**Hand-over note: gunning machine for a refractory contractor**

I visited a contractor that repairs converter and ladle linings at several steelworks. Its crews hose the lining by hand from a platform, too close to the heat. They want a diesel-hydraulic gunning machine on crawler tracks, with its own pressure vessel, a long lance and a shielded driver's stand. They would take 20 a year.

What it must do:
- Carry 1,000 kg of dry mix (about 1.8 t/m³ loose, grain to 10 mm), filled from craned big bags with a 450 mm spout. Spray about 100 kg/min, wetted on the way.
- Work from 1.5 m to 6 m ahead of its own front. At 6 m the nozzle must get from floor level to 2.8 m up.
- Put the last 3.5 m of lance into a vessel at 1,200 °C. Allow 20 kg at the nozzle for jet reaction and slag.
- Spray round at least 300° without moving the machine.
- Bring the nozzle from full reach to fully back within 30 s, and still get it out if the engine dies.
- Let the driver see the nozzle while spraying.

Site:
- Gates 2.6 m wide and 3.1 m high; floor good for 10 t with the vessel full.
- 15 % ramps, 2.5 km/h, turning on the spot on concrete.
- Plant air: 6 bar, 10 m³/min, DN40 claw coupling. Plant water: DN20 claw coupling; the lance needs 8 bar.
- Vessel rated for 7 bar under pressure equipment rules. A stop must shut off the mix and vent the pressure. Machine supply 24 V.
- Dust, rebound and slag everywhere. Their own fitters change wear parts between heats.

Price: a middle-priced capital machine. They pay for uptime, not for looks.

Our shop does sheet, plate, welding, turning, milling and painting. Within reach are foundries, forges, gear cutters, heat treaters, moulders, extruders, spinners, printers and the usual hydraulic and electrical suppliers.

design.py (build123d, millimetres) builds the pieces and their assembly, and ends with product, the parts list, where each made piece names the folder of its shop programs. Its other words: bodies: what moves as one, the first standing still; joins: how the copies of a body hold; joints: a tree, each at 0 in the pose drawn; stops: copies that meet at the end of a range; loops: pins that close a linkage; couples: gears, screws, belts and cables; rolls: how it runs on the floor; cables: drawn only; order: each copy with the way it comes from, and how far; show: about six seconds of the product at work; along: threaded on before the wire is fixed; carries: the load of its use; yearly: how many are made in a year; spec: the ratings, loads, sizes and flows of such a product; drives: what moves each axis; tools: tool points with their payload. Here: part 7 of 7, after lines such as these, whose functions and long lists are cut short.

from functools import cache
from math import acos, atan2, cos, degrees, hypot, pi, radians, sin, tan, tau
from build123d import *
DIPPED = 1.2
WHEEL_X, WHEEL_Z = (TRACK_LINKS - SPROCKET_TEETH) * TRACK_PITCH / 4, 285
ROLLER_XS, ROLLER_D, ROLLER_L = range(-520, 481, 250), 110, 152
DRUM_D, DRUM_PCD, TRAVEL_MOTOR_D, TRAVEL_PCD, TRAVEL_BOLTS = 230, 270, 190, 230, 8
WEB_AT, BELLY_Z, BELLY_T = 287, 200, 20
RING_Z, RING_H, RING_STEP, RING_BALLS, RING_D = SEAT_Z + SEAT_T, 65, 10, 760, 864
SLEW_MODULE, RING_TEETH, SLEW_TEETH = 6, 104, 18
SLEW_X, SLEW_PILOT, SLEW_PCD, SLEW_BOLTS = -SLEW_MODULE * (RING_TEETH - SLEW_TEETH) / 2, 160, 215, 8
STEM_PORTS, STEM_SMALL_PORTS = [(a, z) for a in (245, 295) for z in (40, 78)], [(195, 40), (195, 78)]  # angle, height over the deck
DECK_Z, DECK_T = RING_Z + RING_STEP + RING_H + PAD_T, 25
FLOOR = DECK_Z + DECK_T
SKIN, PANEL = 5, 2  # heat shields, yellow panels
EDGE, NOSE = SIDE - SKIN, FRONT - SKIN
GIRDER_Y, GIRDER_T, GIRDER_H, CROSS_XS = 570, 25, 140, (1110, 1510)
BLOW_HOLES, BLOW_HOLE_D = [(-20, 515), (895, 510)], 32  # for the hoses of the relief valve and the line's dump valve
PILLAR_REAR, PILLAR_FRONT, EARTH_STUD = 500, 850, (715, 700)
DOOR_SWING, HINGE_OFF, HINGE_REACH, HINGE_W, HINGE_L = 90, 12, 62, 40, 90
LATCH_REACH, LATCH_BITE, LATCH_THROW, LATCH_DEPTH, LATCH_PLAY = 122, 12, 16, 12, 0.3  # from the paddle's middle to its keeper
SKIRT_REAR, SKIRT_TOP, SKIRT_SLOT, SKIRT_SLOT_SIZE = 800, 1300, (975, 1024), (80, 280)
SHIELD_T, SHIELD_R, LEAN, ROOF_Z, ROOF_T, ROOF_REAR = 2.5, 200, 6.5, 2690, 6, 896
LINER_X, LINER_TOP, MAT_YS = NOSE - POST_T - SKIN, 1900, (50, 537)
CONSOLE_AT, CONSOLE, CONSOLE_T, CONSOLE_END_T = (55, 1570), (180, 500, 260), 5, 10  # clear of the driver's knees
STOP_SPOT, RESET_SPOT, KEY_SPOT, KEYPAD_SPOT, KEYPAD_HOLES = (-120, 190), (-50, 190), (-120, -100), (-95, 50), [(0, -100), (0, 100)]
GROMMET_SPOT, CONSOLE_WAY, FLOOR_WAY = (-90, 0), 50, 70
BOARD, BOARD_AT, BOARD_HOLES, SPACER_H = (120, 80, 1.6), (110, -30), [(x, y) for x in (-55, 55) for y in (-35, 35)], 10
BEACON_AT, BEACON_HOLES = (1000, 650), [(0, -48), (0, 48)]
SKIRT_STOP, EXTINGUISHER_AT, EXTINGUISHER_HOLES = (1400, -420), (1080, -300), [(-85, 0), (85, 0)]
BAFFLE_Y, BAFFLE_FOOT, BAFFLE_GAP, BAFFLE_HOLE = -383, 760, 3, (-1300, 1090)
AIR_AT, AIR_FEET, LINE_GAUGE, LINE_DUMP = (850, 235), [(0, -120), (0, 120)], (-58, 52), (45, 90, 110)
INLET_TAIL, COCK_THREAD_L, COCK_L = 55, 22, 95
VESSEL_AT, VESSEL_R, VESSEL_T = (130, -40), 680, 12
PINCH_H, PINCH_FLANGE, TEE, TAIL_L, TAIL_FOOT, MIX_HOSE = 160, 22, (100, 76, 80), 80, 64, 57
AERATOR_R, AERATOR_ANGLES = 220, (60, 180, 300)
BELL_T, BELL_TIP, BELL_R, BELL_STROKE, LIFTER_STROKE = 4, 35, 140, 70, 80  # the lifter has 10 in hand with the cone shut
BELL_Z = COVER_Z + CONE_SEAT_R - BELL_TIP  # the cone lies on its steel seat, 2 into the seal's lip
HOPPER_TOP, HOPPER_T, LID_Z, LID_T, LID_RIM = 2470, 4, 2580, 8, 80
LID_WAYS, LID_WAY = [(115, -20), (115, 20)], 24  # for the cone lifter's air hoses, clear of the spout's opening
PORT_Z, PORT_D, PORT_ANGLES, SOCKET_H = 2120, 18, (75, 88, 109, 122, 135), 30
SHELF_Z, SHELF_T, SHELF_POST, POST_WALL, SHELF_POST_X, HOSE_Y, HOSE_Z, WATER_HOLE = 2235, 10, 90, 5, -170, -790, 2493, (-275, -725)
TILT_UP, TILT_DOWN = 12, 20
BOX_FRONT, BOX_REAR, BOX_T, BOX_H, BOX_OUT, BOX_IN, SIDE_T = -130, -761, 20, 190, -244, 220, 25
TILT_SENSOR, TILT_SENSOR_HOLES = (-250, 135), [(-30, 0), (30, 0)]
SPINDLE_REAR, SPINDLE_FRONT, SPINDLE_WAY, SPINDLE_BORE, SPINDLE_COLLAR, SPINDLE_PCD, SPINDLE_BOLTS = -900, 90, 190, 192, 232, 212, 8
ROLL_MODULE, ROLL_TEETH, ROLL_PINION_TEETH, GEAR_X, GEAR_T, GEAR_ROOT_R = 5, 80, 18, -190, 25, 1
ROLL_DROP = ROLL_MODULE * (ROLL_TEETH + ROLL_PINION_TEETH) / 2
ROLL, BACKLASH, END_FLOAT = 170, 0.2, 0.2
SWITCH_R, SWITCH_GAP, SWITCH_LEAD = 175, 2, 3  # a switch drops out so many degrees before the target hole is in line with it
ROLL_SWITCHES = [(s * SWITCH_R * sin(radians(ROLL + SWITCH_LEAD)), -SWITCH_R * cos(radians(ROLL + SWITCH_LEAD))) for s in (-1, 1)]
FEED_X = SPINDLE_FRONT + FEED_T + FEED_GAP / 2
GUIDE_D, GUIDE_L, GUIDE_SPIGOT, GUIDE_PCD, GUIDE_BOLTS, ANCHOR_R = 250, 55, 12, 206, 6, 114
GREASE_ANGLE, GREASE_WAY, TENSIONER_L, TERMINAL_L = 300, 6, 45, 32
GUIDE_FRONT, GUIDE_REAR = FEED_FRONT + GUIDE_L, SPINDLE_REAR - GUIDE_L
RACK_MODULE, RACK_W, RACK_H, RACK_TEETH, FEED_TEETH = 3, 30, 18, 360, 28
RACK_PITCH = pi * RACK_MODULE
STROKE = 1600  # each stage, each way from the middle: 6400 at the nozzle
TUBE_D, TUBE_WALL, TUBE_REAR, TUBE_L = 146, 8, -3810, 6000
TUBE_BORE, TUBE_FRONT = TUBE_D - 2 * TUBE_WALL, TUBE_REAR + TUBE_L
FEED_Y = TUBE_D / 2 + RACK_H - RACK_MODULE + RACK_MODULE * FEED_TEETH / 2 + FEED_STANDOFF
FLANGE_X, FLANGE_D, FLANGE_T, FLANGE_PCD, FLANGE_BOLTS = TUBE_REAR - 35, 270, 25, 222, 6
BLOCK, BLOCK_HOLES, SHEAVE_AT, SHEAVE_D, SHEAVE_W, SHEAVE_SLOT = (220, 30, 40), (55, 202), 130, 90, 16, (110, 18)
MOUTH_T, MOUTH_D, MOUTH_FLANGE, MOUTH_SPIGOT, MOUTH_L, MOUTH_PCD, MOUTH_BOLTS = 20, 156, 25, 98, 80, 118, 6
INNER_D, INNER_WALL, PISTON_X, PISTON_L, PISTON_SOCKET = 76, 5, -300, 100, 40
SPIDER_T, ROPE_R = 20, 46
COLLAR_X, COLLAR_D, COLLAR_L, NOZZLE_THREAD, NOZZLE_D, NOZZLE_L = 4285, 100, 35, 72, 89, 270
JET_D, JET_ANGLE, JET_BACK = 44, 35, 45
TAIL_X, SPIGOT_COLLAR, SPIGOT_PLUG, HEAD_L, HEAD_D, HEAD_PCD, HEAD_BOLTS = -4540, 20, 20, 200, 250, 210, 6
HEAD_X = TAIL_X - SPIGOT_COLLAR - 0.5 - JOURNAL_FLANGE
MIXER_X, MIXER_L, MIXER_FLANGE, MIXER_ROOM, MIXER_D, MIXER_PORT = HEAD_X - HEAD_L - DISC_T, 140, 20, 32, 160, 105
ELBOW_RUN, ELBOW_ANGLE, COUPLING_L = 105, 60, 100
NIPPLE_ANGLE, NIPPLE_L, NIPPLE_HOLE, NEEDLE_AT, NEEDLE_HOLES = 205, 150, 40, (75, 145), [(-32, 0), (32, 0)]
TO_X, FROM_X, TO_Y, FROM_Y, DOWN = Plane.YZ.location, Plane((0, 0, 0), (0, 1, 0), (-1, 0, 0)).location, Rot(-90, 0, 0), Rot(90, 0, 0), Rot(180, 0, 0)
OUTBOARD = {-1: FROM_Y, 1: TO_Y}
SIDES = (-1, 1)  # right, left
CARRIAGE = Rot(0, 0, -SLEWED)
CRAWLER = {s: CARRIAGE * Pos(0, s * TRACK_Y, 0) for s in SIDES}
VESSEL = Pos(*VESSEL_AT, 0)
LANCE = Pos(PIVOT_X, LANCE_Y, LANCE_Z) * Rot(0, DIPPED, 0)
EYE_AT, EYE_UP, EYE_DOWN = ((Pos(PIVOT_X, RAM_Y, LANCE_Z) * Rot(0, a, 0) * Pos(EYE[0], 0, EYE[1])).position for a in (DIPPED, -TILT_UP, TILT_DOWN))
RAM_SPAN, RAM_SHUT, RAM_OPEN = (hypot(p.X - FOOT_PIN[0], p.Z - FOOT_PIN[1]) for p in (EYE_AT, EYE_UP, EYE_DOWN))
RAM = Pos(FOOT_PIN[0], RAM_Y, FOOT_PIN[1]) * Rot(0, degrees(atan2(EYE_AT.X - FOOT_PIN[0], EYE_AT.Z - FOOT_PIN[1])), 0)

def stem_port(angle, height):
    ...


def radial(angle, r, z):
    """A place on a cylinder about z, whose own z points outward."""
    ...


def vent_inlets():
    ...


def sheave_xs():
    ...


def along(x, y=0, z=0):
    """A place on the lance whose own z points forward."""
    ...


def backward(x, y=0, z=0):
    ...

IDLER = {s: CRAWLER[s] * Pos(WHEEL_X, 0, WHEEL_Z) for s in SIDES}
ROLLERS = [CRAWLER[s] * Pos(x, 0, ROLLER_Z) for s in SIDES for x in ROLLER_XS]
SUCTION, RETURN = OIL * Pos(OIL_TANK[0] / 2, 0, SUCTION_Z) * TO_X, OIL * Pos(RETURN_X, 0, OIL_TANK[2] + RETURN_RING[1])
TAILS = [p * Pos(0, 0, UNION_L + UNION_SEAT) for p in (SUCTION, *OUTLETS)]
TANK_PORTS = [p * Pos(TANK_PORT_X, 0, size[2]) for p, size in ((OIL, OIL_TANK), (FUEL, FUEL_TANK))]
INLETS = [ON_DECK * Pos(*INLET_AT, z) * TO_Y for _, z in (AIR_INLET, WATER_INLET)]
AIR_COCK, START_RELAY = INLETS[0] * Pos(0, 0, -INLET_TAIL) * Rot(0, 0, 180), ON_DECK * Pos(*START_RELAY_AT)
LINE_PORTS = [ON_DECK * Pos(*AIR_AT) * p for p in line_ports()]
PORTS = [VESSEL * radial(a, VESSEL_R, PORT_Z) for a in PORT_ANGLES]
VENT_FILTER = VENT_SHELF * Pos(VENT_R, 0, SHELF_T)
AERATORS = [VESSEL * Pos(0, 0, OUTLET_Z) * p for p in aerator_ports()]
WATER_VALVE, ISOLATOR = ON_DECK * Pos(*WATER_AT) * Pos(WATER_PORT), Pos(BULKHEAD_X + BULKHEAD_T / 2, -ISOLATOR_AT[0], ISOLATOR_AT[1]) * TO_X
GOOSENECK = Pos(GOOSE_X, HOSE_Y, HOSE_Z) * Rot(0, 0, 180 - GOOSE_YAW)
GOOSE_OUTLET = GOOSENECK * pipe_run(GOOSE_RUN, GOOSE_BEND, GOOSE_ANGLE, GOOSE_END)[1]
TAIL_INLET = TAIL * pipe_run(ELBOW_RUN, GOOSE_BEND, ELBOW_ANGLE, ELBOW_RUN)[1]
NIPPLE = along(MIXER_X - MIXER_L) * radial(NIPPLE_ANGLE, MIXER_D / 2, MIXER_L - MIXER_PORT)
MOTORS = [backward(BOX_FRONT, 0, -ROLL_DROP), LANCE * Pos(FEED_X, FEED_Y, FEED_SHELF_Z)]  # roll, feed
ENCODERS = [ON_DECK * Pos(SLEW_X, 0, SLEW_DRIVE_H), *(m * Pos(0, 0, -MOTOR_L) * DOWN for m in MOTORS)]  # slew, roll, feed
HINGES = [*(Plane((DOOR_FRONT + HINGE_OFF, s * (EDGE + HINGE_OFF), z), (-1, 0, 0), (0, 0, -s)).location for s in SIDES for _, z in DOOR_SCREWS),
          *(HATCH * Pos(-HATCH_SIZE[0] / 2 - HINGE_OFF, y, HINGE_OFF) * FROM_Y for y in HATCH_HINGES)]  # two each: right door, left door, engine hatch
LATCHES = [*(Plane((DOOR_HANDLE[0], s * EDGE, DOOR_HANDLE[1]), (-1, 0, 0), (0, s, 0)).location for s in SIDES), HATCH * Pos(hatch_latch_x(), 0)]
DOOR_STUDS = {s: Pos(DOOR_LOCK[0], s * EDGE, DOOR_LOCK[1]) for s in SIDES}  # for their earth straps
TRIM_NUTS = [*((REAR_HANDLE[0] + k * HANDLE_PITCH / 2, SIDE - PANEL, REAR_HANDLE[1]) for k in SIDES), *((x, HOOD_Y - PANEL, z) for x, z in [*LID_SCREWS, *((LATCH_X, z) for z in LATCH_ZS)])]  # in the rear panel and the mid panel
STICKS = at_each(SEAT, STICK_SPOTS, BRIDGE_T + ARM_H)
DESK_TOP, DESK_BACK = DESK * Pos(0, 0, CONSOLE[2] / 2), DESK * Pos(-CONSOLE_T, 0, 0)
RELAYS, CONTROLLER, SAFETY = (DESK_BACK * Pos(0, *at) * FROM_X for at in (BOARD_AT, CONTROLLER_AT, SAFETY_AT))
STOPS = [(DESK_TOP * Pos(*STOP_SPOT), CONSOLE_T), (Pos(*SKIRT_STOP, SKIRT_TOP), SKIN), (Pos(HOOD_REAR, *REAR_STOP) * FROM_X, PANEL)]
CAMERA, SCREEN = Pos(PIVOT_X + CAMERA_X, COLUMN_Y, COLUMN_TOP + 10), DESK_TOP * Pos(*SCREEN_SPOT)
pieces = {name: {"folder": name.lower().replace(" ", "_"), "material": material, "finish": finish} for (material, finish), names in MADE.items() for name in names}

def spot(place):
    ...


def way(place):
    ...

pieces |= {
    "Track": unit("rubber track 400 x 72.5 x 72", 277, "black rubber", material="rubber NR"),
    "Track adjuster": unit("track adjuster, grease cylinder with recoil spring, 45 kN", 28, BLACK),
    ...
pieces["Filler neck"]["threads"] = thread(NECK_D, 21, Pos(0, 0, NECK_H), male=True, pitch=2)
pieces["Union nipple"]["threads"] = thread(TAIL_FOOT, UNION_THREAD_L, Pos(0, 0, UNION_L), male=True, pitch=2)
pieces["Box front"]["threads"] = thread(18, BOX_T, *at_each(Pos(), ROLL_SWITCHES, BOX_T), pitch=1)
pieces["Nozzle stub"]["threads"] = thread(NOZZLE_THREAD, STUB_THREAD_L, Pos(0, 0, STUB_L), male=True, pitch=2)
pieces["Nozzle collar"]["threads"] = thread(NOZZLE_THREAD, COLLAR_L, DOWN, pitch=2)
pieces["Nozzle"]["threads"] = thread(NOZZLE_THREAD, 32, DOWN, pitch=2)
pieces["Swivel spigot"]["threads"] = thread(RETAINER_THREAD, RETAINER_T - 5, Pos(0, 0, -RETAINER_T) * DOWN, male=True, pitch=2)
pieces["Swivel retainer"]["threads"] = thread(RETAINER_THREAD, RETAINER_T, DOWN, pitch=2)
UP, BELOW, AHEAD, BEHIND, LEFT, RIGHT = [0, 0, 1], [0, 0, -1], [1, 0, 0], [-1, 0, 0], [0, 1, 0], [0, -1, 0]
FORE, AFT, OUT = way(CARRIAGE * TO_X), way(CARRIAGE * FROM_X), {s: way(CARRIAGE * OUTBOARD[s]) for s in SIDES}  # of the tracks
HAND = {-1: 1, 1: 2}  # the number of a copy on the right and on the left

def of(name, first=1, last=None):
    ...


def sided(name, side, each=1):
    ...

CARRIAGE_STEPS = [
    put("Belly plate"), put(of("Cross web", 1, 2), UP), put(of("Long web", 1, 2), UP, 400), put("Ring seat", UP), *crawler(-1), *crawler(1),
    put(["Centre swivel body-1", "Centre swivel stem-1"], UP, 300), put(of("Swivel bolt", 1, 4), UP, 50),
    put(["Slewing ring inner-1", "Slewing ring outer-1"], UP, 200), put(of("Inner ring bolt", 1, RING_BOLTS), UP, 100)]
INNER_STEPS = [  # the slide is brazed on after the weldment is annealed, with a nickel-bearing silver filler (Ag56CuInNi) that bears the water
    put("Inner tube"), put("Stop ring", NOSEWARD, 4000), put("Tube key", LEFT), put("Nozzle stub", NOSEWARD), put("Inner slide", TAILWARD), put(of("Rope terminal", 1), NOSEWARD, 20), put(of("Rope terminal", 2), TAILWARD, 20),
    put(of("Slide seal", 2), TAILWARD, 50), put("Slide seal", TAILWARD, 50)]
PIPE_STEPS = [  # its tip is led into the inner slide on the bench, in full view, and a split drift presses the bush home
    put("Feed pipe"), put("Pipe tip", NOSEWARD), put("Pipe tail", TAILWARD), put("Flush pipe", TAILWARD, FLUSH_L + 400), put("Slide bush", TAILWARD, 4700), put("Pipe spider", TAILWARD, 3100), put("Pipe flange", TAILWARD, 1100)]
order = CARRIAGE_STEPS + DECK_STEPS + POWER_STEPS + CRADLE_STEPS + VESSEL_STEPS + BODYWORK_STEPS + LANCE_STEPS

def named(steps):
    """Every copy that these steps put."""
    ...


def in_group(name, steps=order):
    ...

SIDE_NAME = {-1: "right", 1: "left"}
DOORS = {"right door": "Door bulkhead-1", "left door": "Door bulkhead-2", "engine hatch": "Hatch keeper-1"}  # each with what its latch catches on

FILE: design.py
MOVING = {
    **{f"{SIDE_NAME[s]} sprocket": sided("Final drive hub", s) + sided("Sprocket", s) + sided("Sprocket bolt", s, TRAVEL_BOLTS) for s in SIDES},
    **{f"{SIDE_NAME[s]} idler": sided("Idler disc", s) for s in SIDES},
    **{f"roller {k}": of("Track roller", k) for k in range(1, len(ROLLERS) + 1)},
    "slew pinion": of("Slew drive pinion"),
    **{name: [copy for copy in in_group(name) if not copy.startswith(("Hinge base", "Latch bolt"))] for name in DOORS},
    **{f"{name} latch": of("Latch bolt", k + 1) for k, name in enumerate(DOORS)},
    "filling cone": ["Cone lifter rod-1", "Filling cone-1", "Bonded seal-1", "Cone bolt-1"],
    "tilt barrel": of("Tilt cylinder barrel"),
    "tilt rod": of("Tilt cylinder rod"),
    "roll pinion": ["Orbital motor shaft-1", "Roll pinion-1", "End washer-1", "End screw-1"],
    "feed pinion": ["Orbital motor shaft-2", "Feed pinion-1", "End washer-2", "End screw-2"],
    "spindle": [*in_group("roll gear"), *in_group("feed box"), "Roll spindle-1", *of("Roll bearing inner", 1, 2), *of("Hub pin", 1, 3), "Spindle sleeve-1", *of("Spindle screw", 1, SPINDLE_BOLTS),
                "Orbital motor case-2", *of("Motor screw", 3, 4), "Feed box front-1", *of("Feed box bolt", 1, 4), "Encoder-3", "Lance guide-1", "Rear guide-1", *of("Guide wiper", 1, 2), *of("Guide scraper", 1, 2), *of("Guide screw", 1, 2 * GUIDE_BOLTS),
                *of("Rope tensioner", 1, 2), *of("Grease nipple", 2, 3), "Feed cover-1", *of("Feed cover bolt", 1, 2)],
    "cradle": [*in_group("cradle"), "Trunnion cap-1", *of("Trunnion bolt", 1, 3), "Cylinder pin-2", "End washer-4", "End screw-4", "Inclinometer-1", *of("Sensor screw", 1, 2), "Orbital motor case-1",
               *of("Motor screw", 1, 2), *of("Roll bearing outer", 1, 2), "Encoder-2", *of("Proximity switch", 1, 2), *of("Switch nut", 1, 2), "Drive cover-1", *of("Cover screw", 1, 4), *of("Cover rear screw", 1, 2),
               "Gear guard-1", *of("Gear guard screw", 1, 4)],
    "outer lance": [*in_group("outer tube"), *(copy for copy in named(PIPE_STEPS) if copy != "Slide bush-1"), *in_group("tail tube"), *of("Flange bolt", 1, FLANGE_BOLTS), *of("Flange nut", 1, FLANGE_BOLTS), *of("Sheave block", 1, 2), *of("Sheave pin", 1, 2),
                    *of("Pin set screw", 1, 2), *of("Block screw", 1, 4), *of("Block dowel", 1, 2), "Mouth collar-1", *of("Mouth screw", 1, MOUTH_BOLTS), "Swivel retainer-1", "Retainer screw-1"],
    "inner lance": [*named(INNER_STEPS), "Slide bush-1", "Nozzle collar-1", "Nozzle-1"],
    "front sheave": of("Rope sheave", 1),
    "rear sheave": of("Rope sheave", 2),
    "tail": [*in_group("swivel head"), *in_group("tail drum"), *in_group("mixer"), *of("Head bolt", 1, HEAD_BOLTS), "Water nipple-1", "Elbow gasket-1", *in_group("elbow"), *of("Elbow bolt", 1, 4)],
}
TURRET = ["Slewing ring outer-1", "Centre swivel stem-1", *(copy for copy in named(order[len(CARRIAGE_STEPS):]) if not any(copy in body for body in MOVING.values()))]
bodies = {"carriage": of("Ring seat"), "turret": TURRET, **MOVING}


def joined(how, base, *others):
    """base: a copy; others: copies or lists of copies."""
    return [[other, base, how] for entry in others for other in ([entry] if isinstance(entry, str) else entry)]


def weld(base, *others):
    return joined("weld", base, *others)


joins = [
    *weld("Ring seat-1", of("Cross web", 1, 2), of("Long web", 1, 2)), *weld("Belly plate-1", of("Cross web", 1, 2), of("Long web", 1, 2)),
    *(j for s in SIDES for n in [HAND[s]] for j in [
        *weld(f"Track beam-{n}", of("Cross web", 1, 2), f"Beam cap-{n}", f"Beam flange-{n}", sided("Roller rail", s, 2), f"Track skid-{n}", f"Motor plate-{n}"), *weld(f"Long web-{n}", of("Cross web", 1, 2)),
        *weld(f"Motor plate-{n}", sided("Motor rib", s, 2)), *weld(f"Beam flange-{n}", sided("Idler guide", s, 2), sided("Fork tie", s, 2)),
        *(j for plate in sided("Idler guide", s, 2) for j in weld(plate, sided("Fork tie", s, 2))), *weld(f"Yoke plate-{n}", sided("Yoke arm", s, 2)),
        *weld(f"Side pillar-{n}", sided("Hinge base", s, 2)), *joined("press", f"Sheave block-{n}", f"Block dowel-{n}"), *joined("press", f"Feed box tie-{2 * n - 1}", f"Feed box dowel-{n}"),
        *weld(f"Service door-{n}", f"Door inset-{n}"), *weld("Hood shell-1", f"Hood side-{n}"), *weld(f"Column cheek-{n}", of("Column web", 1, 2), "Column cap-1", "Trunnion sleeve-1")]),
    *weld("Hood shell-1", "Hood baffle-1", "Hatch keeper-1", of("Hinge base", 5, 6)),
    *weld("Deck plate-1", "Ring pad-1", "Rear rim-1", of("Side rim", 1, 2), "Right girder-1", "Left girder-1", of("Cross girder", 1, 2), "Ram lug-1", of("Column cheek", 1, 2), of("Column web", 1, 2),
          of("Door bulkhead", 1, 2), of("Side pillar", 1, 2), of("Skirt post", 1, 3), of("Cab post", 1, 3), "Inlet plate-1"),
    *weld("Side pillar-1", "Slot channel-1", "Side rim-1"), *weld("Side pillar-2", "Side rim-2"),
    *weld("Column web-1", "Right girder-1"), *weld("Column cheek-2", "Cross girder-1"), *weld("Left girder-1", of("Cross girder", 1, 2)),
    *weld("Inlet plate-1", "Air inlet-1", "Water inlet-1"), *joined("press", "Ram lug-1", "Eye bush-1"), *joined("press", "Box side-1", "Eye bush-2"),
    *weld("Rear rim-1", of("Side rib", 1, 3), of("Side rib", 5, 7)), *weld("Side rim-1", "Side rib-4"), *weld("Side rim-2", "Side rib-8"),
    *weld("Cab floor-1", of("Cross girder", 1, 2), "Left girder-1", "Seat pedestal-1", "Footrest-1", "Cab liner-1", of("Cab post", 1, 3)), *weld("Seat pedestal-1", "Seat plate-1"), *weld("Cab liner-1", of("Cab post", 1, 3)),
    *joined("glue", "Cab liner-1", of("Insulation mat", 1, 2)), *joined("press", "Trunnion sleeve-1", of("Journal bush", 1, 2)), *joined("press", "Swivel head-1", of("Journal bush", 3, 4)),
    *weld("Oil tank hood-1", of("Oil tank side", 1, 2), "Oil tank floor-1", "Filler neck-1", "Weld socket-1", "Return ring-1", "Union nipple-1"), *weld("Oil tank floor-1", of("Oil tank side", 1, 2)),
    *weld("Fuel tank hood-1", of("Fuel tank side", 1, 2), "Fuel tank floor-1", "Filler neck-2", "Weld socket-2"), *weld("Fuel tank floor-1", of("Fuel tank side", 1, 2)),
    *weld("Vessel bottom-1", of("Vessel leg", 1, 4), "Outlet flange-1", "Vessel shell-1", of("Weld socket", 8, 10)), *(j for k in range(1, 5) for j in weld(f"Vessel leg-{k}", f"Vessel foot-{k}")),
    *weld("Vessel shell-1", "Vessel head-1", "Hopper ring-1", "Air pipe-1", of("Weld socket", 3, 7), "Hose shelf-1", "Vent shelf-1"), *weld("Vessel head-1", "Manhole ring-1"), *weld("Hopper ring-1", "Vessel band-1", of("Lid post", 1, 4)),
    *weld("Hose post-1", "Hose shelf-1", "Bend foot-1"), *weld("Gooseneck-1", "Bend foot-2", "Booster coupling-1"),
    *joined("solder", "Gooseneck-1", "Brass coupling-1"), *joined("solder", "Inner tube-1", "Inner slide-1"),  # both silver-brazed by torch
    *weld("Outlet tee-1", "Tee flange-1", of("Union nipple", 2, 3)), *joined("crimp", "Hose tail-1", "Ferrule-1"),
    *(j for k in (1, 2) for j in joined("crimp", f"Small hose tail-{k}", f"Small ferrule-{k}")), *weld("Cone seat-1", "Manhole cover-1", "Cone bridge-1"), *joined("rests", "Cone seat-1", "Filling funnel-1"),
    *weld("Hopper lid-1", "Lid rim-1"), *weld("Exhaust stack-1", "Stack stay-1"),
    *weld("Box side-1", "Box front-1", "Box rear-1", "Trunnion-1", "Roll stop-1", of("Box rib", 1, 2)), *weld("Trunnion-1", of("Box rib", 1, 2)),
    *weld("Box front-1", of("Box tie", 1, 2), "Cover bracket-1", "Front housing-1"), *weld("Box rear-1", of("Box tie", 1, 2), "Rear housing-1"),
    *weld("Feed box rear-1", of("Feed box tie", 1, 4), "Feed shelf-1"),
    *weld("Outer tube-1", "Lance flange-1", "Mouth ring-1", "Rack-1"), *weld("Inner tube-1", "Stop ring-1", "Tube key-1", "Nozzle stub-1"), *joined("press", "Inner slide-1", "Slide bush-1"),
    *weld("Tail tube-1", "Swivel spigot-1", "Lance flange-2"), *weld("Feed pipe-1", "Pipe tip-1", "Pipe tail-1"), *weld("Flush pipe-1", "Pipe tip-1", "Pipe tail-1", "Pipe spider-1", "Pipe flange-1"),
    *weld("Tail disc-1", "Tail drum-1"), *weld("Tail elbow-1", "Elbow flange-1", "Hose coupling-1"), *joined("press", "Skirt top-1", of("Extinguisher nut", 1, 2)),
    *(j for s in SIDES for nuts, hand in [(sided("Trim nut", s, len(TRIM_NUTS)), SIDE_NAME[s].title())]
      for j in [*joined("press", f"{hand} rear panel-1", nuts[:2]), *joined("press", f"{hand} mid panel-1", nuts[2:])]),
    *weld("Front skirt-1", "Skirt top-1"), *weld("Cab base-1", "Cab apron-1", "Waist plate-1"), *weld("Cab shield-1", "Cab base-1", "Waist plate-1", "Cab roof-1", "Window frame-1", "Side pane frame-1"), *weld("Cab roof-1", of("Lifting lug", 1, 2)),
    *weld("Console body-1", of("Console end", 1, 2)),
]

# ---------------------------------------------------------------- motion


def joint(name, kind, on, moves, place, **more):
    """A joint about or along the z of place."""
    return {"name": name, "type": kind, "on": on, "moves": moves, "at": spot(place), "axis": way(place), **more}


joints = [
    *(joint(f"{SIDE_NAME[s]} travel", "hinge", "carriage", f"{SIDE_NAME[s]} sprocket", CRAWLER[s] * Pos(-WHEEL_X, 0, WHEEL_Z) * TO_Y) for s in SIDES),
    *(joint(f"{SIDE_NAME[s]} idler", "hinge", "carriage", f"{SIDE_NAME[s]} idler", IDLER[s] * TO_Y) for s in SIDES),  # it also slides, on its adjuster
    *(joint(f"roller {k + 1}", "hinge", "carriage", f"roller {k + 1}", r * TO_Y) for k, r in enumerate(ROLLERS)),
    joint("slew", "hinge", "carriage", "turret", Pos(0, 0, RING_Z)),  # the controller stops it half a turn each way from straight ahead, to keep the plant's hoses from winding up
    joint("slew motor", "hinge", "turret", "slew pinion", Pos(SLEW_X, 0, FLOOR)),
    *(joint(name, "hinge", "turret", name, HINGES[2 * k], range=[0, DOOR_SWING], after={f"{name} latch": -LATCH_THROW}, holds_by=[f"Latch bolt-{k + 1}", keeper]) for k, (name, keeper) in enumerate(DOORS.items())),
    *(joint(f"{name} latch", "slide", name, f"{name} latch", LATCHES[k] * TO_X, range=[-LATCH_THROW, 0], holds_by=[f"Latch bolt-{k + 1}", f"Door latch-{k + 1}"]) for k, name in enumerate(DOORS)),
    joint("filling cone", "slide", "turret", "filling cone", VESSEL * Pos(0, 0, BELL_Z), range=[-BELL_STROKE, 0]),
    joint("tilt", "hinge", "turret", "cradle", LANCE * FROM_Y, range=[DIPPED - TILT_DOWN, DIPPED + TILT_UP]),  # with the lance drawn right back, the controller stops it at 9 up to keep the tail off the floor
    joint("cylinder swing", "hinge", "turret", "tilt barrel", RAM * TO_Y, range=[-10, 10]),
    joint("cylinder stroke", "slide", "tilt barrel", "tilt rod", RAM, range=[round(RAM_SHUT - RAM_SPAN, 2), round(RAM_OPEN - RAM_SPAN, 2)]),
    joint("lance roll", "hinge", "cradle", "spindle", along(0), range=[-ROLL, ROLL]),
    joint("roll motor", "hinge", "cradle", "roll pinion", along(BOX_FRONT, 0, -ROLL_DROP)),
    joint("feed", "slide", "spindle", "outer lance", along(FEED_X), range=[-STROKE, STROKE]),
    joint("feed motor", "hinge", "spindle", "feed pinion", MOTORS[1]),
    joint("telescope", "slide", "outer lance", "inner lance", along(TUBE_FRONT), range=[-STROKE, STROKE]),
    joint("front sheave", "hinge", "outer lance", "front sheave", LANCE * Pos(sheave_xs()[0], TUBE_D / 2 + BLOCK[1] / 2)),
    joint("rear sheave", "hinge", "outer lance", "rear sheave", LANCE * Pos(sheave_xs()[1], TUBE_D / 2 + BLOCK[1] / 2)),
    joint("tail swivel", "hinge", "outer lance", "tail", along(HEAD_X), holds_by="load"),
]
stops = [
    {"joint": "feed", "at": -STROKE, "between": ["Sheave block-1", "Guide scraper-1"]}, {"joint": "feed", "at": STROKE, "between": ["Sheave block-2", "Guide scraper-2"]},
    {"joint": "telescope", "at": -STROKE, "between": ["Inner slide-1", "Pipe spider-1"]}, {"joint": "telescope", "at": STROKE, "between": ["Stop ring-1", "Mouth collar-1"]},
    {"joint": "filling cone", "at": -BELL_STROKE, "between": ["Cone lifter rod-1", "Cone lifter barrel-1"]}, {"joint": "filling cone", "at": 0, "between": ["Filling cone-1", "Cone seat-1"]},
    *({"joint": name, "at": DOOR_SWING, "between": of("Hinge leaf", 2 * k + 1) + of("Hinge base", 2 * k + 1)} for k, name in enumerate(DOORS)),
    *({"joint": f"{name} latch", "at": end, "between": of("Latch bolt", k + 1) + of("Door latch", k + 1)} for k, name in enumerate(DOORS) for end in (-LATCH_THROW, 0)),
]
couples = [
    *({"follows": f"{SIDE_NAME[s]} idler", "drive": f"{SIDE_NAME[s]} travel", "between": sided("Idler disc", s) + sided("Sprocket", s), "belt": f"Track-{HAND[s]}"} for s in SIDES),
    *({"follows": f"roller {k}", "drive": f"{SIDE_NAME[s]} idler", "between": of("Track roller", k) + sided("Idler disc", s), "belt": f"Track-{HAND[s]}"}
      for s in SIDES for k in range((HAND[s] - 1) * len(ROLLER_XS) + 1, HAND[s] * len(ROLLER_XS) + 1)),
    {"follows": "slew motor", "drive": "slew", "ratio": -RING_TEETH / SLEW_TEETH, "between": ["Slew drive pinion-1", "Slewing ring inner-1"]},
    {"follows": "roll motor", "drive": "lance roll", "ratio": -ROLL_TEETH / ROLL_PINION_TEETH, "between": ["Roll pinion-1", "Roll gear-1"]},
    {"follows": "feed motor", "drive": "feed", "ratio": 360 / (FEED_TEETH * RACK_PITCH), "between": ["Feed pinion-1", "Rack-1"]},
    {"follows": "telescope", "drive": "feed", "ratio": 1, "cable": True},
]
drives = [
    # Tilt: 160 bar on the rod side gives 55 kN, on a lever of 361 at least; its brake is the load-holding valve
    # Roll: 225 N m at 100 bar through 80:18. Feed: 360 N m at 160 bar on a pitch radius of 42; friction and slope ask 6 kN.
    *({"joint": f"{SIDE_NAME[s]} travel", "by": sided("Final drive case", s) + sided("Final drive hub", s), "rated": 5000, "peak": 6500, "speed": 210, "brake": True} for s in SIDES),
    {"joint": "slew", "by": ["Slew drive case-1", "Slew drive pinion-1"], "rated": 9000, "peak": 12000, "speed": 12, "brake": True},
    {"joint": "tilt", "by": ["Tilt cylinder barrel-1", "Tilt cylinder rod-1"], "rated": 19000, "peak": 19800, "speed": 4, "brake": True},
    {"joint": "lance roll", "by": ["Orbital motor case-1", "Orbital motor shaft-1"], "rated": 900, "peak": 1000, "speed": 45, "brake": True},
    {"joint": "feed", "by": ["Orbital motor case-2", "Orbital motor shaft-2"], "rated": 8000, "peak": 8500, "speed": 125, "brake": True},
    {"joint": "filling cone", "by": ["Cone lifter barrel-1", "Cone lifter rod-1"], "rated": 1400, "peak": 1680, "speed": 80},
]

# ---------------------------------------------------------------- hoses, ropes and wiring

FRAMES = {"carriage": CARRIAGE, "tilt barrel": RAM, **dict.fromkeys(("turret", *DOORS), Pos()), **dict.fromkeys(("cradle", "spindle", "outer lance", "inner lance", "tail"), LANCE)}
HOSE, BRAID, WIRE, LIVE, TUBING = "black rubber", "stainless steel", "black plastic", "red plastic", "blue plastic"

def run(d, finish, *route):
    """route: a body's name, then its points in its own frame. A place, instead of a point, also gives the direction."""
    stations, body = [], None
    for entry in route:
        if isinstance(entry, str):
            body = entry
        elif isinstance(entry, Location):
            stations.append((body, entry.position, Vector(way(entry))))
        else:
            stations.append((body, (FRAMES[body] * Pos(*entry)).position, None))
    chords = [(b[1] - a[1]) / (b[1] - a[1]).length ** 2 for a, b in zip(stations, stations[1:])]
    headings = [a + b for a, b in zip([chords[0], *chords], [*chords, chords[-1]])]
    rounded = lambda vector, digits: [round(v, digits) + 0.0 for v in vector]
    return {"d": d, "finish": finish, "through": [[body, rounded(at, 1), rounded((given or heading).normalized(), 3)] for (body, at, given), heading in zip(stations, headings)]}


def twin(d, step, *route):
    """Flow and return side by side, a step apart."""
    return [run(d, HOSE, *(p if isinstance(p, str) else tuple(Vector(p) + Vector(step) * s / 2) for p in route)) for s in SIDES]


def rope(anchor, slide, sheave, ahead):
    """From its guide round the sheave to the inner slide, which it moves twice as far as the outer tube."""
    middle, r, onward = TUBE_D / 2 + BLOCK[1] / 2, SHEAVE_D / 2 - 3, {1: along, -1: backward}
    return run(5, BRAID, "spindle", onward[ahead](anchor + TENSIONER_L * ahead, ANCHOR_R), "outer lance", onward[ahead](sheave, middle + r), LANCE * Pos(sheave + ahead * r, middle) * FROM_Y,
               onward[-ahead](sheave, middle - r), "inner lance", onward[-ahead](slide + TERMINAL_L * ahead, ROPE_R))


def from_console(dx, dy, slot):
    """Out through the grommet and the cab floor, and back through a slot of the cross girder."""
    x, y = LINER_X + GROMMET_SPOT[0] + dx, CONSOLE_AT[0] + dy
    return [CONTROLLER * Pos(20 + 2.5 * dy, dx / 2, 60), (x - 15, y - 40, 1515), Pos(x, y, 1455) * DOWN, Pos(x, y, 1400) * DOWN, Pos(x, y, 810) * DOWN, (x - 90, (3 * y + slot) / 4, 725 + dx), Pos(CROSS_XS[0], slot, 725 + dx) * FROM_X]


def plug(x, y):
    """A terminal of the relay board."""
    return RELAYS * Pos(x, -y, SPACER_H + BOARD[2] + 8)


def round_housing(x, r, *angles):
    return [(x, r * cos(radians(a)), r * sin(radians(a))) for a in angles]


def rolling_loop(r):
    """Lies round the front housing from the cradle, turns back, and is fast to the spindle; its bend runs half as far as the lance rolls."""
    return [*round_housing(-55, r, 0, 40, 78), *round_housing(-8, r, 96), "spindle", *round_housing(38, r, 78, 40, 5)]


def round_vessel(*stations):
    """Points by their radius, angle and height."""
    return [(VESSEL_AT[0] + r * cos(radians(a)), VESSEL_AT[1] + r * sin(radians(a)), z) for r, a, z in stations]


def aerator_line(port, angle, y):
    """From the manifold round the vessel's cone."""
    turn = (angle + 179) % 360 - 179
    arc = [(VESSEL_AT[0] + 360 * cos(radians(a)), VESSEL_AT[1] + 360 * sin(radians(a)), 1055) for a in range(20, turn + (-15 if turn > 0 else 15), 30 if turn > 0 else -30)]
    return run(8, TUBING, "turret", Pos(760, y, 880) * FROM_X, (640, y - 15, 950), *arc, port * Pos(0, 0, SOCKET_H + 34) * DOWN)


def to_stem(port, *route):
    """A hose's last points, into a port of the centre swivel."""
    return [*route, stem_port(*port) * Pos(0, 0, 60) * DOWN, stem_port(*port) * DOWN]


COUPLED = Pos(0, 0, COUPLING_L)
SUCTION_TAIL, AIR_TAIL, MIX_TAIL = (p * Pos(0, 0, TAIL_L) for p in TAILS)
# Supplies: diesel 36.8 kW -> load-sensing pump, 250 bar, 100 L/min -> valve bank (2 travel, slew; tilt and feed at 160 bar; roll and water pump at 100) -> cooler -> return filter.
# 24 V: two batteries of 12 V 80 Ah, charged at 55 A -> isolator -> starter and backup pump (35 mm2), and through the isolator's 20 A fuse to the relay board.
# There 5 A feed the controller, safety relay, keypad, screen with camera, joysticks and sensors, and 10 A, through the relay that the key switches, the safety relay's contacts and then every coil.
# Three stop buttons (console, skirt, hood) lie in series on both channels of the safety relay, which closes again only by the reset button.
# A stop drops the spools and the pump's unloading valve, so the brakes set, and the fuel solenoid, so the engine dies. The pinch valve shuts by its spring, all air valves and the water shut,
# one dump valve vents the vessel into the vent filter, and the other the gunning line under the deck. After a reset the backup pump withdraws the lance.
# The lance is cooled by what it sprays, to about 300 C in a furnace of 1200: the controller lets it out only while water flows, and draws it back if the flow switch drops.
# Controller outputs, 28 of 32: 14 proportional coils of 0.75 A; unloading, speed change, 4 air valves, 2 dump valves and the water valve, 0.35 A each; positioner, beacon, fuel solenoid, backup pump's contactor,
# and, by the engine's loom, the start relay's coil; the relay gives the starter's solenoid its 30 A on 4 mm2.
# Inputs: key, seat switch, both roll switches, vessel pressure, water flow, coolant and oil temperature, engine oil pressure;
# on CAN the keypad, joysticks, inclinometer and the absolute encoders of slew, roll and feed, by which it slows before each end and limits the tilt and the slew.
# Plant air, 6 bar, 10 m3/min -> air cock -> air manifold -> top pressure, conveying air with the line's gauge, booster and aerators, pinch valve, dump valves' pilots, filling cone; and, ahead of its valves, the camera's housing.
# Plant water -> pump, 8 bar -> water valve -> needle valve -> water ring -> its jets, and the flush of swivel and telescope. Coolant: engine -> radiator -> engine.
cables = [
    # mix, water and air
    run(52, HOSE, "turret", AIR_COCK * Pos(0, 0, -COCK_L) * DOWN, Pos(AIR_AT[0] - 50, AIR_AT[1] + 160, FLOOR + 195) * FROM_Y),
    run(30, HOSE, "turret", INLETS[1] * Pos(0, 0, -INLET_TAIL) * DOWN, (830, 520, 960), (720, 330, 985), (700, 60, 985), (720, -250, 960), (790, -500, 900), (900, -675, 860), (1200, -680, 850), (1380, -680, 845), (1465, -710, 795),
        (1390, -745, 742), Pos(1270, -745, 740) * FROM_X),
    run(76, HOSE, "turret", MIX_TAIL, (175, -410, 800), (320, -530, 930), (510, -565, 1110), (645, -555, 1330), (700, -570, 1700), (665, -620, 2090), (520, -735, 2350), GOOSENECK * FROM_X * COUPLED * DOWN),
    run(80, HOSE, "turret", GOOSE_OUTLET * COUPLED, (-1060, -700, 1820), (-1360, -640, 1430), (-1620, -610, 1010), (-1760, -670, 600), (-1850, -900, 260), (-2330, -1190, 60), (-3030, -1290, 55), (-3690, -1200, 190),
        "tail", (-5280, -120, -1390), (-5430, -50, -990), TAIL_INLET * COUPLED * DOWN),
    run(60, HOSE, "turret", WATER_VALVE * Pos(0, 0, 97), (1140, -745, 1050), (950, -690, 1120), (825, -555, 1270), (790, -500, 1600), (770, -510, 1980), (660, -580, 2300), (450, -690, 2525), (150, -745, 2612), (-110, -715, 2560),
        (-215, -668, 2470), (-260, -685, 2350), (*WATER_HOLE, SHELF_Z), (-540, -725, 1880), (-920, -720, 1430), (-1230, -870, 1020), (-1537, -980, 594), (-1869, -1030, 310), (-2308, -1100, 125), (-2903, -1050, 271),
        "tail", (-4490, 30, -1120), (-4700, 120, -590), (-4725, 185, -60), (-4728, 115, 150)),
    run(26, HOSE, "tail", (MIXER_X + 45, 53, 155), *round_housing(MIXER_X + 5, 222, 100), *round_housing(MIXER_X - 45, 222, 130), *round_housing(MIXER_X - MIXER_PORT, 226, 165, 199)),
    run(52, HOSE, "turret", Pos(760, 200, 790) * FROM_X, Pos(560, 200, 785) * FROM_X, (425, 269, 772), Pos(290, 338, 760) * FROM_X, (177, 291, 753), AIR_TAIL * DOWN),
    run(34, HOSE, "turret", Pos(900, 165, 905), (890, 20, 1150), (815, -380, 1450), (775, -440, 1980), (670, -510, 2340), (478, -648, 2572), (270, -730, 2655), GOOSENECK * FROM_X * radial(270, 66, 55) * DOWN),
    *(run(14, BRAID, "turret", Pos(860 + dx, 290, 905), (830 + dx, 285, 1500), (790 + dx, 275, 2200), (775 + dx, 265, 2560), (690, 240 + dx, 2625), (480, 86 + 0.8 * y, 2637), (VESSEL_AT[0] + x + 65, VESSEL_AT[1] + y + 15, 2637),
          *(VESSEL * Pos(x, y, h) * DOWN for h in (LID_Z + 6, LID_Z - LID_T - 6, z + 90)), VESSEL * Pos(39, y, z) * FROM_X) for dx, (x, y), z in zip((0, 24), LID_WAYS, (2440, 2290))),
    run(10, TUBING, "turret", Pos(760, 160, 860) * FROM_X, (690, 110, 862), (670, 0, 868), Pos(600, -40, 870) * FROM_X),
    *(aerator_line(port, angle, 175 + 10 * k) for k, (port, angle) in enumerate(zip(AERATORS, AERATOR_ANGLES))),
    run(26, HOSE, "turret", PORTS[2] * Pos(0, 0, SOCKET_H + 92), *round_vessel((885, 109, 2030), (850, 108, 1850), (730, 106, 1620)), (-45, 560, 1400), (-25, 520, 1000), *(Pos(*BLOW_HOLES[0], z) * DOWN for z in (FLOOR + 20, DECK_Z - 20))),
    run(26, HOSE, "turret", PORTS[3] * Pos(0, 0, SOCKET_H + 97), *round_vessel((905, 125, 2090), (950, 133, 2020), (940, 145, 1960)), VENT_FILTER * vent_inlets()[0] * DOWN),
    run(26, HOSE, "turret", PORTS[4] * Pos(0, 0, SOCKET_H + 97), *round_vessel((905, 138, 2100), (930, 146, 2045)), VENT_FILTER * vent_inlets()[1] * DOWN),
    run(26, HOSE, "turret", LINE_PORTS[1] * Pos(0, 0, 97), *(Pos(*BLOW_HOLES[1], z) * DOWN for z in (FLOOR + 20, DECK_Z - 20))),
    run(8, TUBING, "turret", PORTS[4] * Pos(0, -18, SOCKET_H + 32) * FROM_Y, *round_vessel((740, 128, 1950), (705, 112, 1720), (660, 85, 1530), (670, 55, 1380)), (720, 390, 1150), (825, 385, 920), Pos(835, 325, 850) * FROM_Y),
    run(8, TUBING, "turret", Pos(930, 325, 830) * TO_Y, (925, 360, 820), LINE_PORTS[1] * Pos(0, -18, 32) * TO_Y),
    rope(GUIDE_FRONT, PISTON_X + PISTON_L, sheave_xs()[0], 1),
    rope(GUIDE_REAR, PISTON_X, sheave_xs()[1], -1),
    # coolant, oil and fuel
    run(32, HOSE, "turret", Pos(-860, -380, 1320) * TO_Y, (-868, -245, 1312), Pos(-970, -170, 1300) * FROM_X),
    run(32, HOSE, "turret", Pos(-1130, -380, 725) * TO_Y, Pos(-1130, -230, 790) * TO_Y),
    run(52, HOSE, "turret", SUCTION_TAIL, (-632, 651, 895), Pos(-745, 698, 890) * FROM_X, (-870, 655, 885), Pos(-982, 580, 880) * Rot(0, 0, 25) * FROM_X),
    run(18, HOSE, "turret", TANK_PORTS[0] * Pos(11, 0, SOCKET_H + 26) * TO_X, (-570, 330, 1310), (-500, 440, 1150), (-430, 560, 930), (-385, 660, 800), Pos(-375, 670, 750) * TO_Y),
    run(30, HOSE, "turret", Pos(-982, 590, 950) * TO_X, (-820, 600, 960), (-560, 560, 970), (-390, 330, 920), (-390, -250, 910), (-370, -540, 920), (-250, -680, 925), (-90, -680, 915), (30, -690, 905), Pos(84, -695, 830) * DOWN),
    run(35, HOSE, "turret", Pos(84, -745, 830), (25, -735, 900), (-90, -725, 890), (-300, -720, 900), (-560, -620, 950), (-690, -455, 990), Pos(-810, -425, 1000) * FROM_X),
    run(35, HOSE, "turret", Pos(-810, -425, 1275) * TO_X, (-730, -420, 1285), (-635, -365, 1300), RETURN * Pos(-44, 0, 42) * TO_X),
    run(14, HOSE, "turret", Pos(-375, 710, 780), (-460, 690, 860), (-820, 660, 850), Pos(-982, 640, 860) * FROM_X),
    run(16, HOSE, "turret", TANK_PORTS[1] * Pos(-11, 0, SOCKET_H + 26) * FROM_X, (290, 650, 1125), (90, 560, 1135), (-60, 440, 1120), (-400, 440, 1150), (-780, 400, 1150), (-860, 240, 1130), Pos(-925, 220, 1120) * FROM_X),
    *(run(20, HOSE, "turret", *to_stem(port, (126 + 20 * k, -695, 830), (110 + 20 * k, -640, 895), (-20 + 30 * k, -500, 860), (-45 + 32 * k, -290, FLOOR + port[1] + 25))) for k, port in enumerate(STEM_PORTS)),
    run(12, HOSE, "turret", *to_stem(STEM_SMALL_PORTS[0], (105, -720, 830), (80, -650, 885), (-50, -510, 860), (-130, -260, 730), (-150, -100, 697))),
    run(12, HOSE, "turret", *to_stem(STEM_SMALL_PORTS[1], RETURN * Pos(0, -44, 42) * FROM_Y, (-430, -190, 1300), (-350, -240, 1080), (-230, -210, 820), (-160, -100, 740))),
    *(hose for s in SIDES for hose in twin(20, (0, 0, 36), "carriage", (-45, s * 47, 400), (-150, s * 125, 375), (-WEB_AT, s * 150, 360), (-600, s * 230, 320), (-850, s * 380, 290), (-900, s * 500, 285))),
    *(hose for s in SIDES for hose in twin(12, (0, 0, 24), "carriage", (-60, s * 25, 400), (-165, s * 100, 375), (-WEB_AT, s * 124, 360), (-610, s * 200, 320), (-875, s * 365, 290), (-930, s * 500, 285))),
    *twin(14, (24, 0, 0), "turret", (214, -695, 830), (190, -650, 930), (20, -480, 960), (-160, -260, 945), (SLEW_X, -92, 935)),
    *twin(12, (0, 30, 0), "turret", (344, -720, 830), (400, -735, 900), (500, -747, 910), "tilt barrel", (-95, 0, 165)),
    *twin(12, (0, 20, 0), "turret", (396, -735, 830), (450, -795, 875), (600, -820, 860), (850, -790, 820), (1000, -745, 740)),
    *twin(12, (20, 0, 0), "turret", (292, -695, 830), (350, -650, 960), (620, -660, 1130), (860, -665, 1220), (930, -610, 1330), (985, -720, 1400), "cradle", (-70, 170, -300), (-50, 42, -260)),
    *(run(12, HOSE, "turret", (256 + d, -745, 830), (320 + d, -680, 990), (600 + d, -675, 1170), (800 + d, -650, 1250), (870 + d, -620, 1350), (950 + d, -700, 1470), "cradle", (-80, 175 + d, -215), (-65, 150 + d, -100),
          *rolling_loop(156 + d), (46, 164 + d, -45), (72, 186 + d, -85 + d), (110, 208 + d, -105 + d), (160, 228 + d, -150 + d), LANCE * Pos(FEED_X, FEED_Y + 58, -205 + 2 * d) * FROM_Y) for d in (0, 14)),
    # 24 V
    run(12, LIVE, "turret", Pos(-545, -665, 865), (-485, -665, 905), Pos(-425, -665, 865) * DOWN),
    run(12, LIVE, "turret", Pos(-215, -665, 865), (-175, -680, 905), (-97, -705, 895), (-58, -750, 860), ISOLATOR * Pos(18, 30, 28) * TO_Y * DOWN),
    run(12, LIVE, "turret", ISOLATOR * Pos(-18, 30, 28) * TO_Y, (-55, -775, 880), (-97, -725, 920), (-200, -640, 945), (-300, -545, 940), (-560, -500, 900), (-720, -470, 770), (-772, -383, 735), (-775, -270, 790), (-785, -150, 950), (-810, -60, 985)),
    run(12, WIRE, "turret", Pos(-755, -665, 865), (-765, -590, 880), (-785, -490, 770), (-792, -383, 715), (-810, -270, 770), (-890, -200, 880)),
    run(6, LIVE, "turret", (-810, -50, 980), (-785, -30, 920), (-780, 15, 800), START_RELAY * Pos(0, -12, 60) * DOWN),
    run(6, LIVE, "turret", START_RELAY * Pos(-8, 0, 60), (-788, 35, 850), (-790, 22, 940), Pos(-810, 20, 975) * FROM_X),
    run(5, WIRE, "turret", START_RELAY * Pos(0, 12, 60), (-785, 90, 820), (-820, 170, 920), Pos(-890, 190, 950) * FROM_X),
    run(12, LIVE, "turret", (-810, 60, 985), (-780, 200, 980), (-770, 480, 900), (-690, 660, 800), Pos(-620, 700, 760) * TO_X),
    run(12, WIRE, "turret", (-890, 200, 880), (-815, 235, 870), (-785, 340, 860), (-750, 560, 835), (-700, 700, 750), Pos(-620, 720, 725) * TO_X),
    run(5, LIVE, "turret", plug(-45, -26), (1480, 95, 1500), *from_console(10, 6, -60)[2:], (800, -190, 700), (330, -330, 690), (170, -470, 700), (135, -570, 712), (70, -602, 712), (-30, -650, 745), ISOLATOR * Pos(30, 0, 28) * FROM_X),
    run(5, WIRE, "turret", plug(-40, -26), (1490, 85, 1510), *from_console(10, -6, -80)[2:], (800, -210, 700), (330, -250, 690), (0, -350, 690), (-330, -530, 830), (-600, -600, 910), Pos(-755, -665, 865) * DOWN),
    run(14, WIRE, "turret", *from_console(-4, -10, -130), (800, -280, 720), (330, -300, 715), (180, -450, 715), (165, -570, 725), (188, -620, 745)),
    run(8, WIRE, "turret", *from_console(-12, 4, 200), (1020, 210, 730), Pos(945, 215, 760) * FROM_X),
    run(8, WIRE, "turret", *from_console(-2, 12, 170), (980, 60, 700), (500, 100, 680), (100, 170, 680), (-340, 200, 700), (-400, 380, 720), (-600, 470, 740), (-770, 390, 780), (-800, 260, 910), Pos(-890, 200, 950) * FROM_X),
    run(6, WIRE, "turret", *from_console(6, 14, 185), (980, 75, 700), (500, 115, 680), (100, 185, 680), (-330, 215, 700), (-390, 390, 720), (-520, 490, 725), Pos(-542, GIRDER_Y, 725) * TO_Y, Pos(-560, 662, 740) * TO_Y),
    run(5, WIRE, "turret", ENCODERS[0] * Pos(0, 20, 23) * TO_Y, (-250, 130, 960), (-150, 200, 720), (100, 200, 680), (500, 130, 680), (700, 120, 700), (780, 145, 720)),
    run(5, WIRE, "turret", Pos(550, -40, 1000) * TO_X, (620, 10, 980), (690, 130, 880), Pos(760, 180, 835) * TO_X),
    run(5, WIRE, "turret", PORTS[4] * Pos(0, -23, SOCKET_H + 75) * FROM_Y, *round_vessel((760, 128, 1950), (720, 112, 1720), (675, 85, 1530), (685, 55, 1380)), (730, 405, 1150), (858, 385, 930), Pos(868, 325, 880) * FROM_Y),
    run(5, WIRE, "turret", Pos(915, 325, 850) * TO_Y, (910, 385, 838), LINE_PORTS[1] * Pos(0, -23, 75) * TO_Y),
    run(5, WIRE, "turret", *from_console(8, -14, 0)[:5], (1470, -100, 720), (1475, -480, 750), (1450, -680, 890), (1340, -745, 880), WATER_VALVE * Pos(22, 0, 75) * FROM_X),
    run(6, WIRE, "turret", STOPS[2][0] * Pos(0, 0, -PANEL - 48) * DOWN, (-1330, -320, 1095), Pos(BAFFLE_HOLE[0], BAFFLE_Y, BAFFLE_HOLE[1]) * FROM_Y, (-1280, -450, 1075), (-1220, -468, 1060), (-1050, -468, 1060), (-880, -468, 1055), (-790, -470, 930), (-700, -500, 730), (-420, -470, 690), (-300, -320, 685), (-100, -300, 680), (330, -270, 680), (800, -240, 700),
        *(p * DOWN if isinstance(p, Location) else p for p in from_console(-8, -6, -95)[:1:-1]), (1425, 90, 1560), SAFETY * Pos(-35, 0, 100) * DOWN),
    *(run(4, BRAID, f"{SIDE_NAME[s]} door", DOOR_STUDS[s] * OUTBOARD[-s] * Pos(0, 0, 13), "turret", (600, s * 822, 712), (650, s * 815, 680), (700, s * 822, 692), Pos(EARTH_STUD[0], s * (EDGE - 12), EARTH_STUD[1]) * OUTBOARD[s]) for s in SIDES),
    run(5, WIRE, "turret", PORTS[1] * Pos(0, 0, SOCKET_H + 67), *round_vessel((810, 86, 2040), (740, 75, 1750), (700, 55, 1400)), (745, 415, 1150), (872, 385, 935), Pos(880, 325, 880) * FROM_Y),
    run(6, WIRE, "turret", Pos(*BEACON_AT, ROOF_Z) * DOWN, (1060, 680, 2640), (1380, 790, 2600), (1450, 780, 2100), (1490, 770, 1850), (1535, 720, 1450), (1530, 400, 1340), (1480, 110, 1340), Pos(1447, 64, 1440), (1450, 25, 1520), CONTROLLER * Pos(55, 0, 60) * DOWN),
    run(6, WIRE, "turret", Pos(*SKIRT_STOP, SKIRT_TOP - SKIN - 48) * DOWN, (1420, -330, 1150), (1450, -90, 1200), (1460, 25, 1360), Pos(1460, 42, 1440), (1420, 110, 1560), SAFETY * Pos(-20, 0, 100) * DOWN),
    run(8, WIRE, "turret", *from_console(0, 0, -105), (960, -300, 760), (900, -460, 950), (960, -600, 1330), (990, -690, 1560), "cradle", (-210, 320, -60), (-240, 321, 80), (TILT_SENSOR[0], 275, TILT_SENSOR[1])),
    *(run(5, WIRE, "cradle", (TILT_SENSOR[0], 262, TILT_SENSOR[1] + 20), (-220, 258, 205), (-160, 170, 230), (-105, y + 20, 225), (-76, y, 196), backward(GEAR_X + GEAR_T + SWITCH_GAP + 65, y, z)) for y, z in ROLL_SWITCHES),
    run(5, WIRE, "cradle", (TILT_SENSOR[0] - 10, 275, TILT_SENSOR[1]), (-265, 322, 70), (-240, 318, -90), (-150, 250, -230), (-60, 130, -310), (40, 20, -325), ENCODERS[1] * Pos(0, -20, 23) * TO_Y),
    run(5, WIRE, "cradle", (TILT_SENSOR[0] + 10, 262, TILT_SENSOR[1] + 20), (-150, 255, 205), (-90, 205, 215), (-90, 205, 20), (-75, 185, -60), *rolling_loop(181), (46, 185, -55), (72, 185, -105), (110, 205, -130), (140, 200, -230),
        ENCODERS[2] * Pos(0, -20, 23) * TO_Y),
    run(5, WIRE, "turret", STICKS[1] * Pos(0, 0, -70) * DOWN, (1110, 790, 1470), (1155, 560, 1420), (1105, 330, 1470), STICKS[0] * Pos(-10, 0, -70)),
    run(5, WIRE, "turret", STICKS[0] * Pos(10, 0, -70) * DOWN, (1140, 280, 1480), (1270, 200, 1370), (1400, 90, 1350), Pos(1445, 58, 1440), (1445, 15, 1520), CONTROLLER * Pos(45, 8, 60) * DOWN),
    run(5, WIRE, "turret", DESK_TOP * Pos(*KEYPAD_SPOT, -22) * DOWN, (1430, 40, 1610), CONTROLLER * Pos(15, -8, 60) * DOWN),
    run(5, WIRE, "turret", SCREEN * Pos(0, 0, -22) * DOWN, (1440, -112, 1610), CONTROLLER * Pos(-45, 0, 60) * DOWN),
    run(6, WIRE, "turret", CAMERA * Pos(12, 25, 26) * TO_Y, (1262, -420, 1922), (1200, -290, 1900), (1140, -218, 1885), (1180, -178, 1865), (1290, -170, 1800), (1385, -135, 1735), SCREEN * Pos(-12, 0, 25) * TO_X),
    run(8, TUBING, "turret", Pos(945, 170, 860) * TO_X, (1000, 120, 890), (1060, -40, 1000), (1100, -160, 1250), (1105, -188, 1550), (1108, -192, 1800), (1126, -228, 1905), (1192, -305, 1928), (1242, -420, 1932), CAMERA * Pos(-12, 25, 26) * FROM_Y),
    run(5, WIRE, "turret", DESK_TOP * Pos(*STOP_SPOT, -CONSOLE_T - 48) * DOWN, (1405, 220, 1615), SAFETY * Pos(20, 0, 100) * DOWN),
    run(5, WIRE, "turret", DESK_TOP * Pos(*RESET_SPOT, -CONSOLE_T - 48) * DOWN, (1450, 245, 1595), (1412, 215, 1595), SAFETY * Pos(35, 0, 100) * DOWN),
    run(5, WIRE, "turret", DESK_TOP * Pos(*KEY_SPOT, -CONSOLE_T - 48) * DOWN, (1430, -35, 1590), CONTROLLER * Pos(30, 8, 60) * DOWN),
    run(5, WIRE, "turret", DESK_TOP * Pos(*KEY_SPOT, -CONSOLE_T - 48) * Pos(8, 0) * DOWN, (1440, 40, 1590), (1470, 170, 1575), plug(42, 26) * DOWN),
    run(6, WIRE, "turret", plug(42, -26), (1440, 190, 1520), (1405, 175, 1580), SAFETY * Pos(5, 8, 100) * DOWN),
    run(6, WIRE, "turret", SAFETY * Pos(-5, -8, 100), (1400, 100, 1610), (1430, 0, 1560), CONTROLLER * Pos(-10, 0, 60) * DOWN),
    run(6, WIRE, "turret", plug(-42, 26), (1485, 95, 1570), (1455, 25, 1560), CONTROLLER * Pos(50, -8, 60) * DOWN),
]

JET = spot(along(COLLAR_X + COLLAR_L + NOZZLE_L - JET_BACK) * Rot(0, JET_ANGLE, 0) * Pos(0, 0, 30))
product = {
    "name": "Crawler refractory gunning machine",
    "yearly": 20,
    "pieces": pieces,
    "bodies": bodies,
    "joins": joins,
    "joints": joints,
    "stops": stops,
    "loops": [{"between": ["tilt rod", "cradle"], "at": spot(Pos(EYE_AT)), "axis": LEFT}],
    "couples": couples,
    "rolls": {"along": FORE, "wheels": [[f"{SIDE_NAME[s]} travel", f"Sprocket-{HAND[s]}"] for s in SIDES], "driven_by": "right travel"},
    "drives": drives,
    "tools": [{"on": "Nozzle-1", "at": spot(along(COLLAR_X + COLLAR_L + NOZZLE_L)), "payload_kg": 20}],  # an estimate: the jet's thrust, slag, and the mix in the tube
    "cables": cables,
    "order": order,
    "show": [
        {"move": {"right travel": 90, "left travel": 90, "feed": -1200}, "seconds": 1.2},
        {"move": {"slew": -15, "tilt": 8, "feed": 1200}, "seconds": 1.5},
        {"move": {"lance roll": 120, "tail swivel": -120, "slew": 10}, "seconds": 1.2},
        {"move": {"lance roll": -120, "tail swivel": 120, "tilt": -9}, "seconds": 1.5},
        {"move": {"lance roll": 0, "tail swivel": 0, "tilt": 0, "slew": 0, "feed": 0}, "seconds": 1.2},
    ],
    "carries": [{"on": ["Vessel bottom-1"], "newtons": 10000}, {"on": ["Driver seat-1"], "newtons": 1000}],
    "spec": {
        "grams": 8_000_000,
        "volts": 24,
        "loads": [{"in": "Vessel shell-1", "bar": 7}],
        "flows": [{"of": "air", "bar": 6, "in": spot(TAIL_INLET * Pos(0, 0, COUPLING_L - 10)), "out": JET, "bore": 40},
                  {"of": "water", "bar": 8, "in": spot(NIPPLE * Pos(0, 0, NIPPLE_L - 20)), "out": JET, "bore": 1.8}],
    },
}
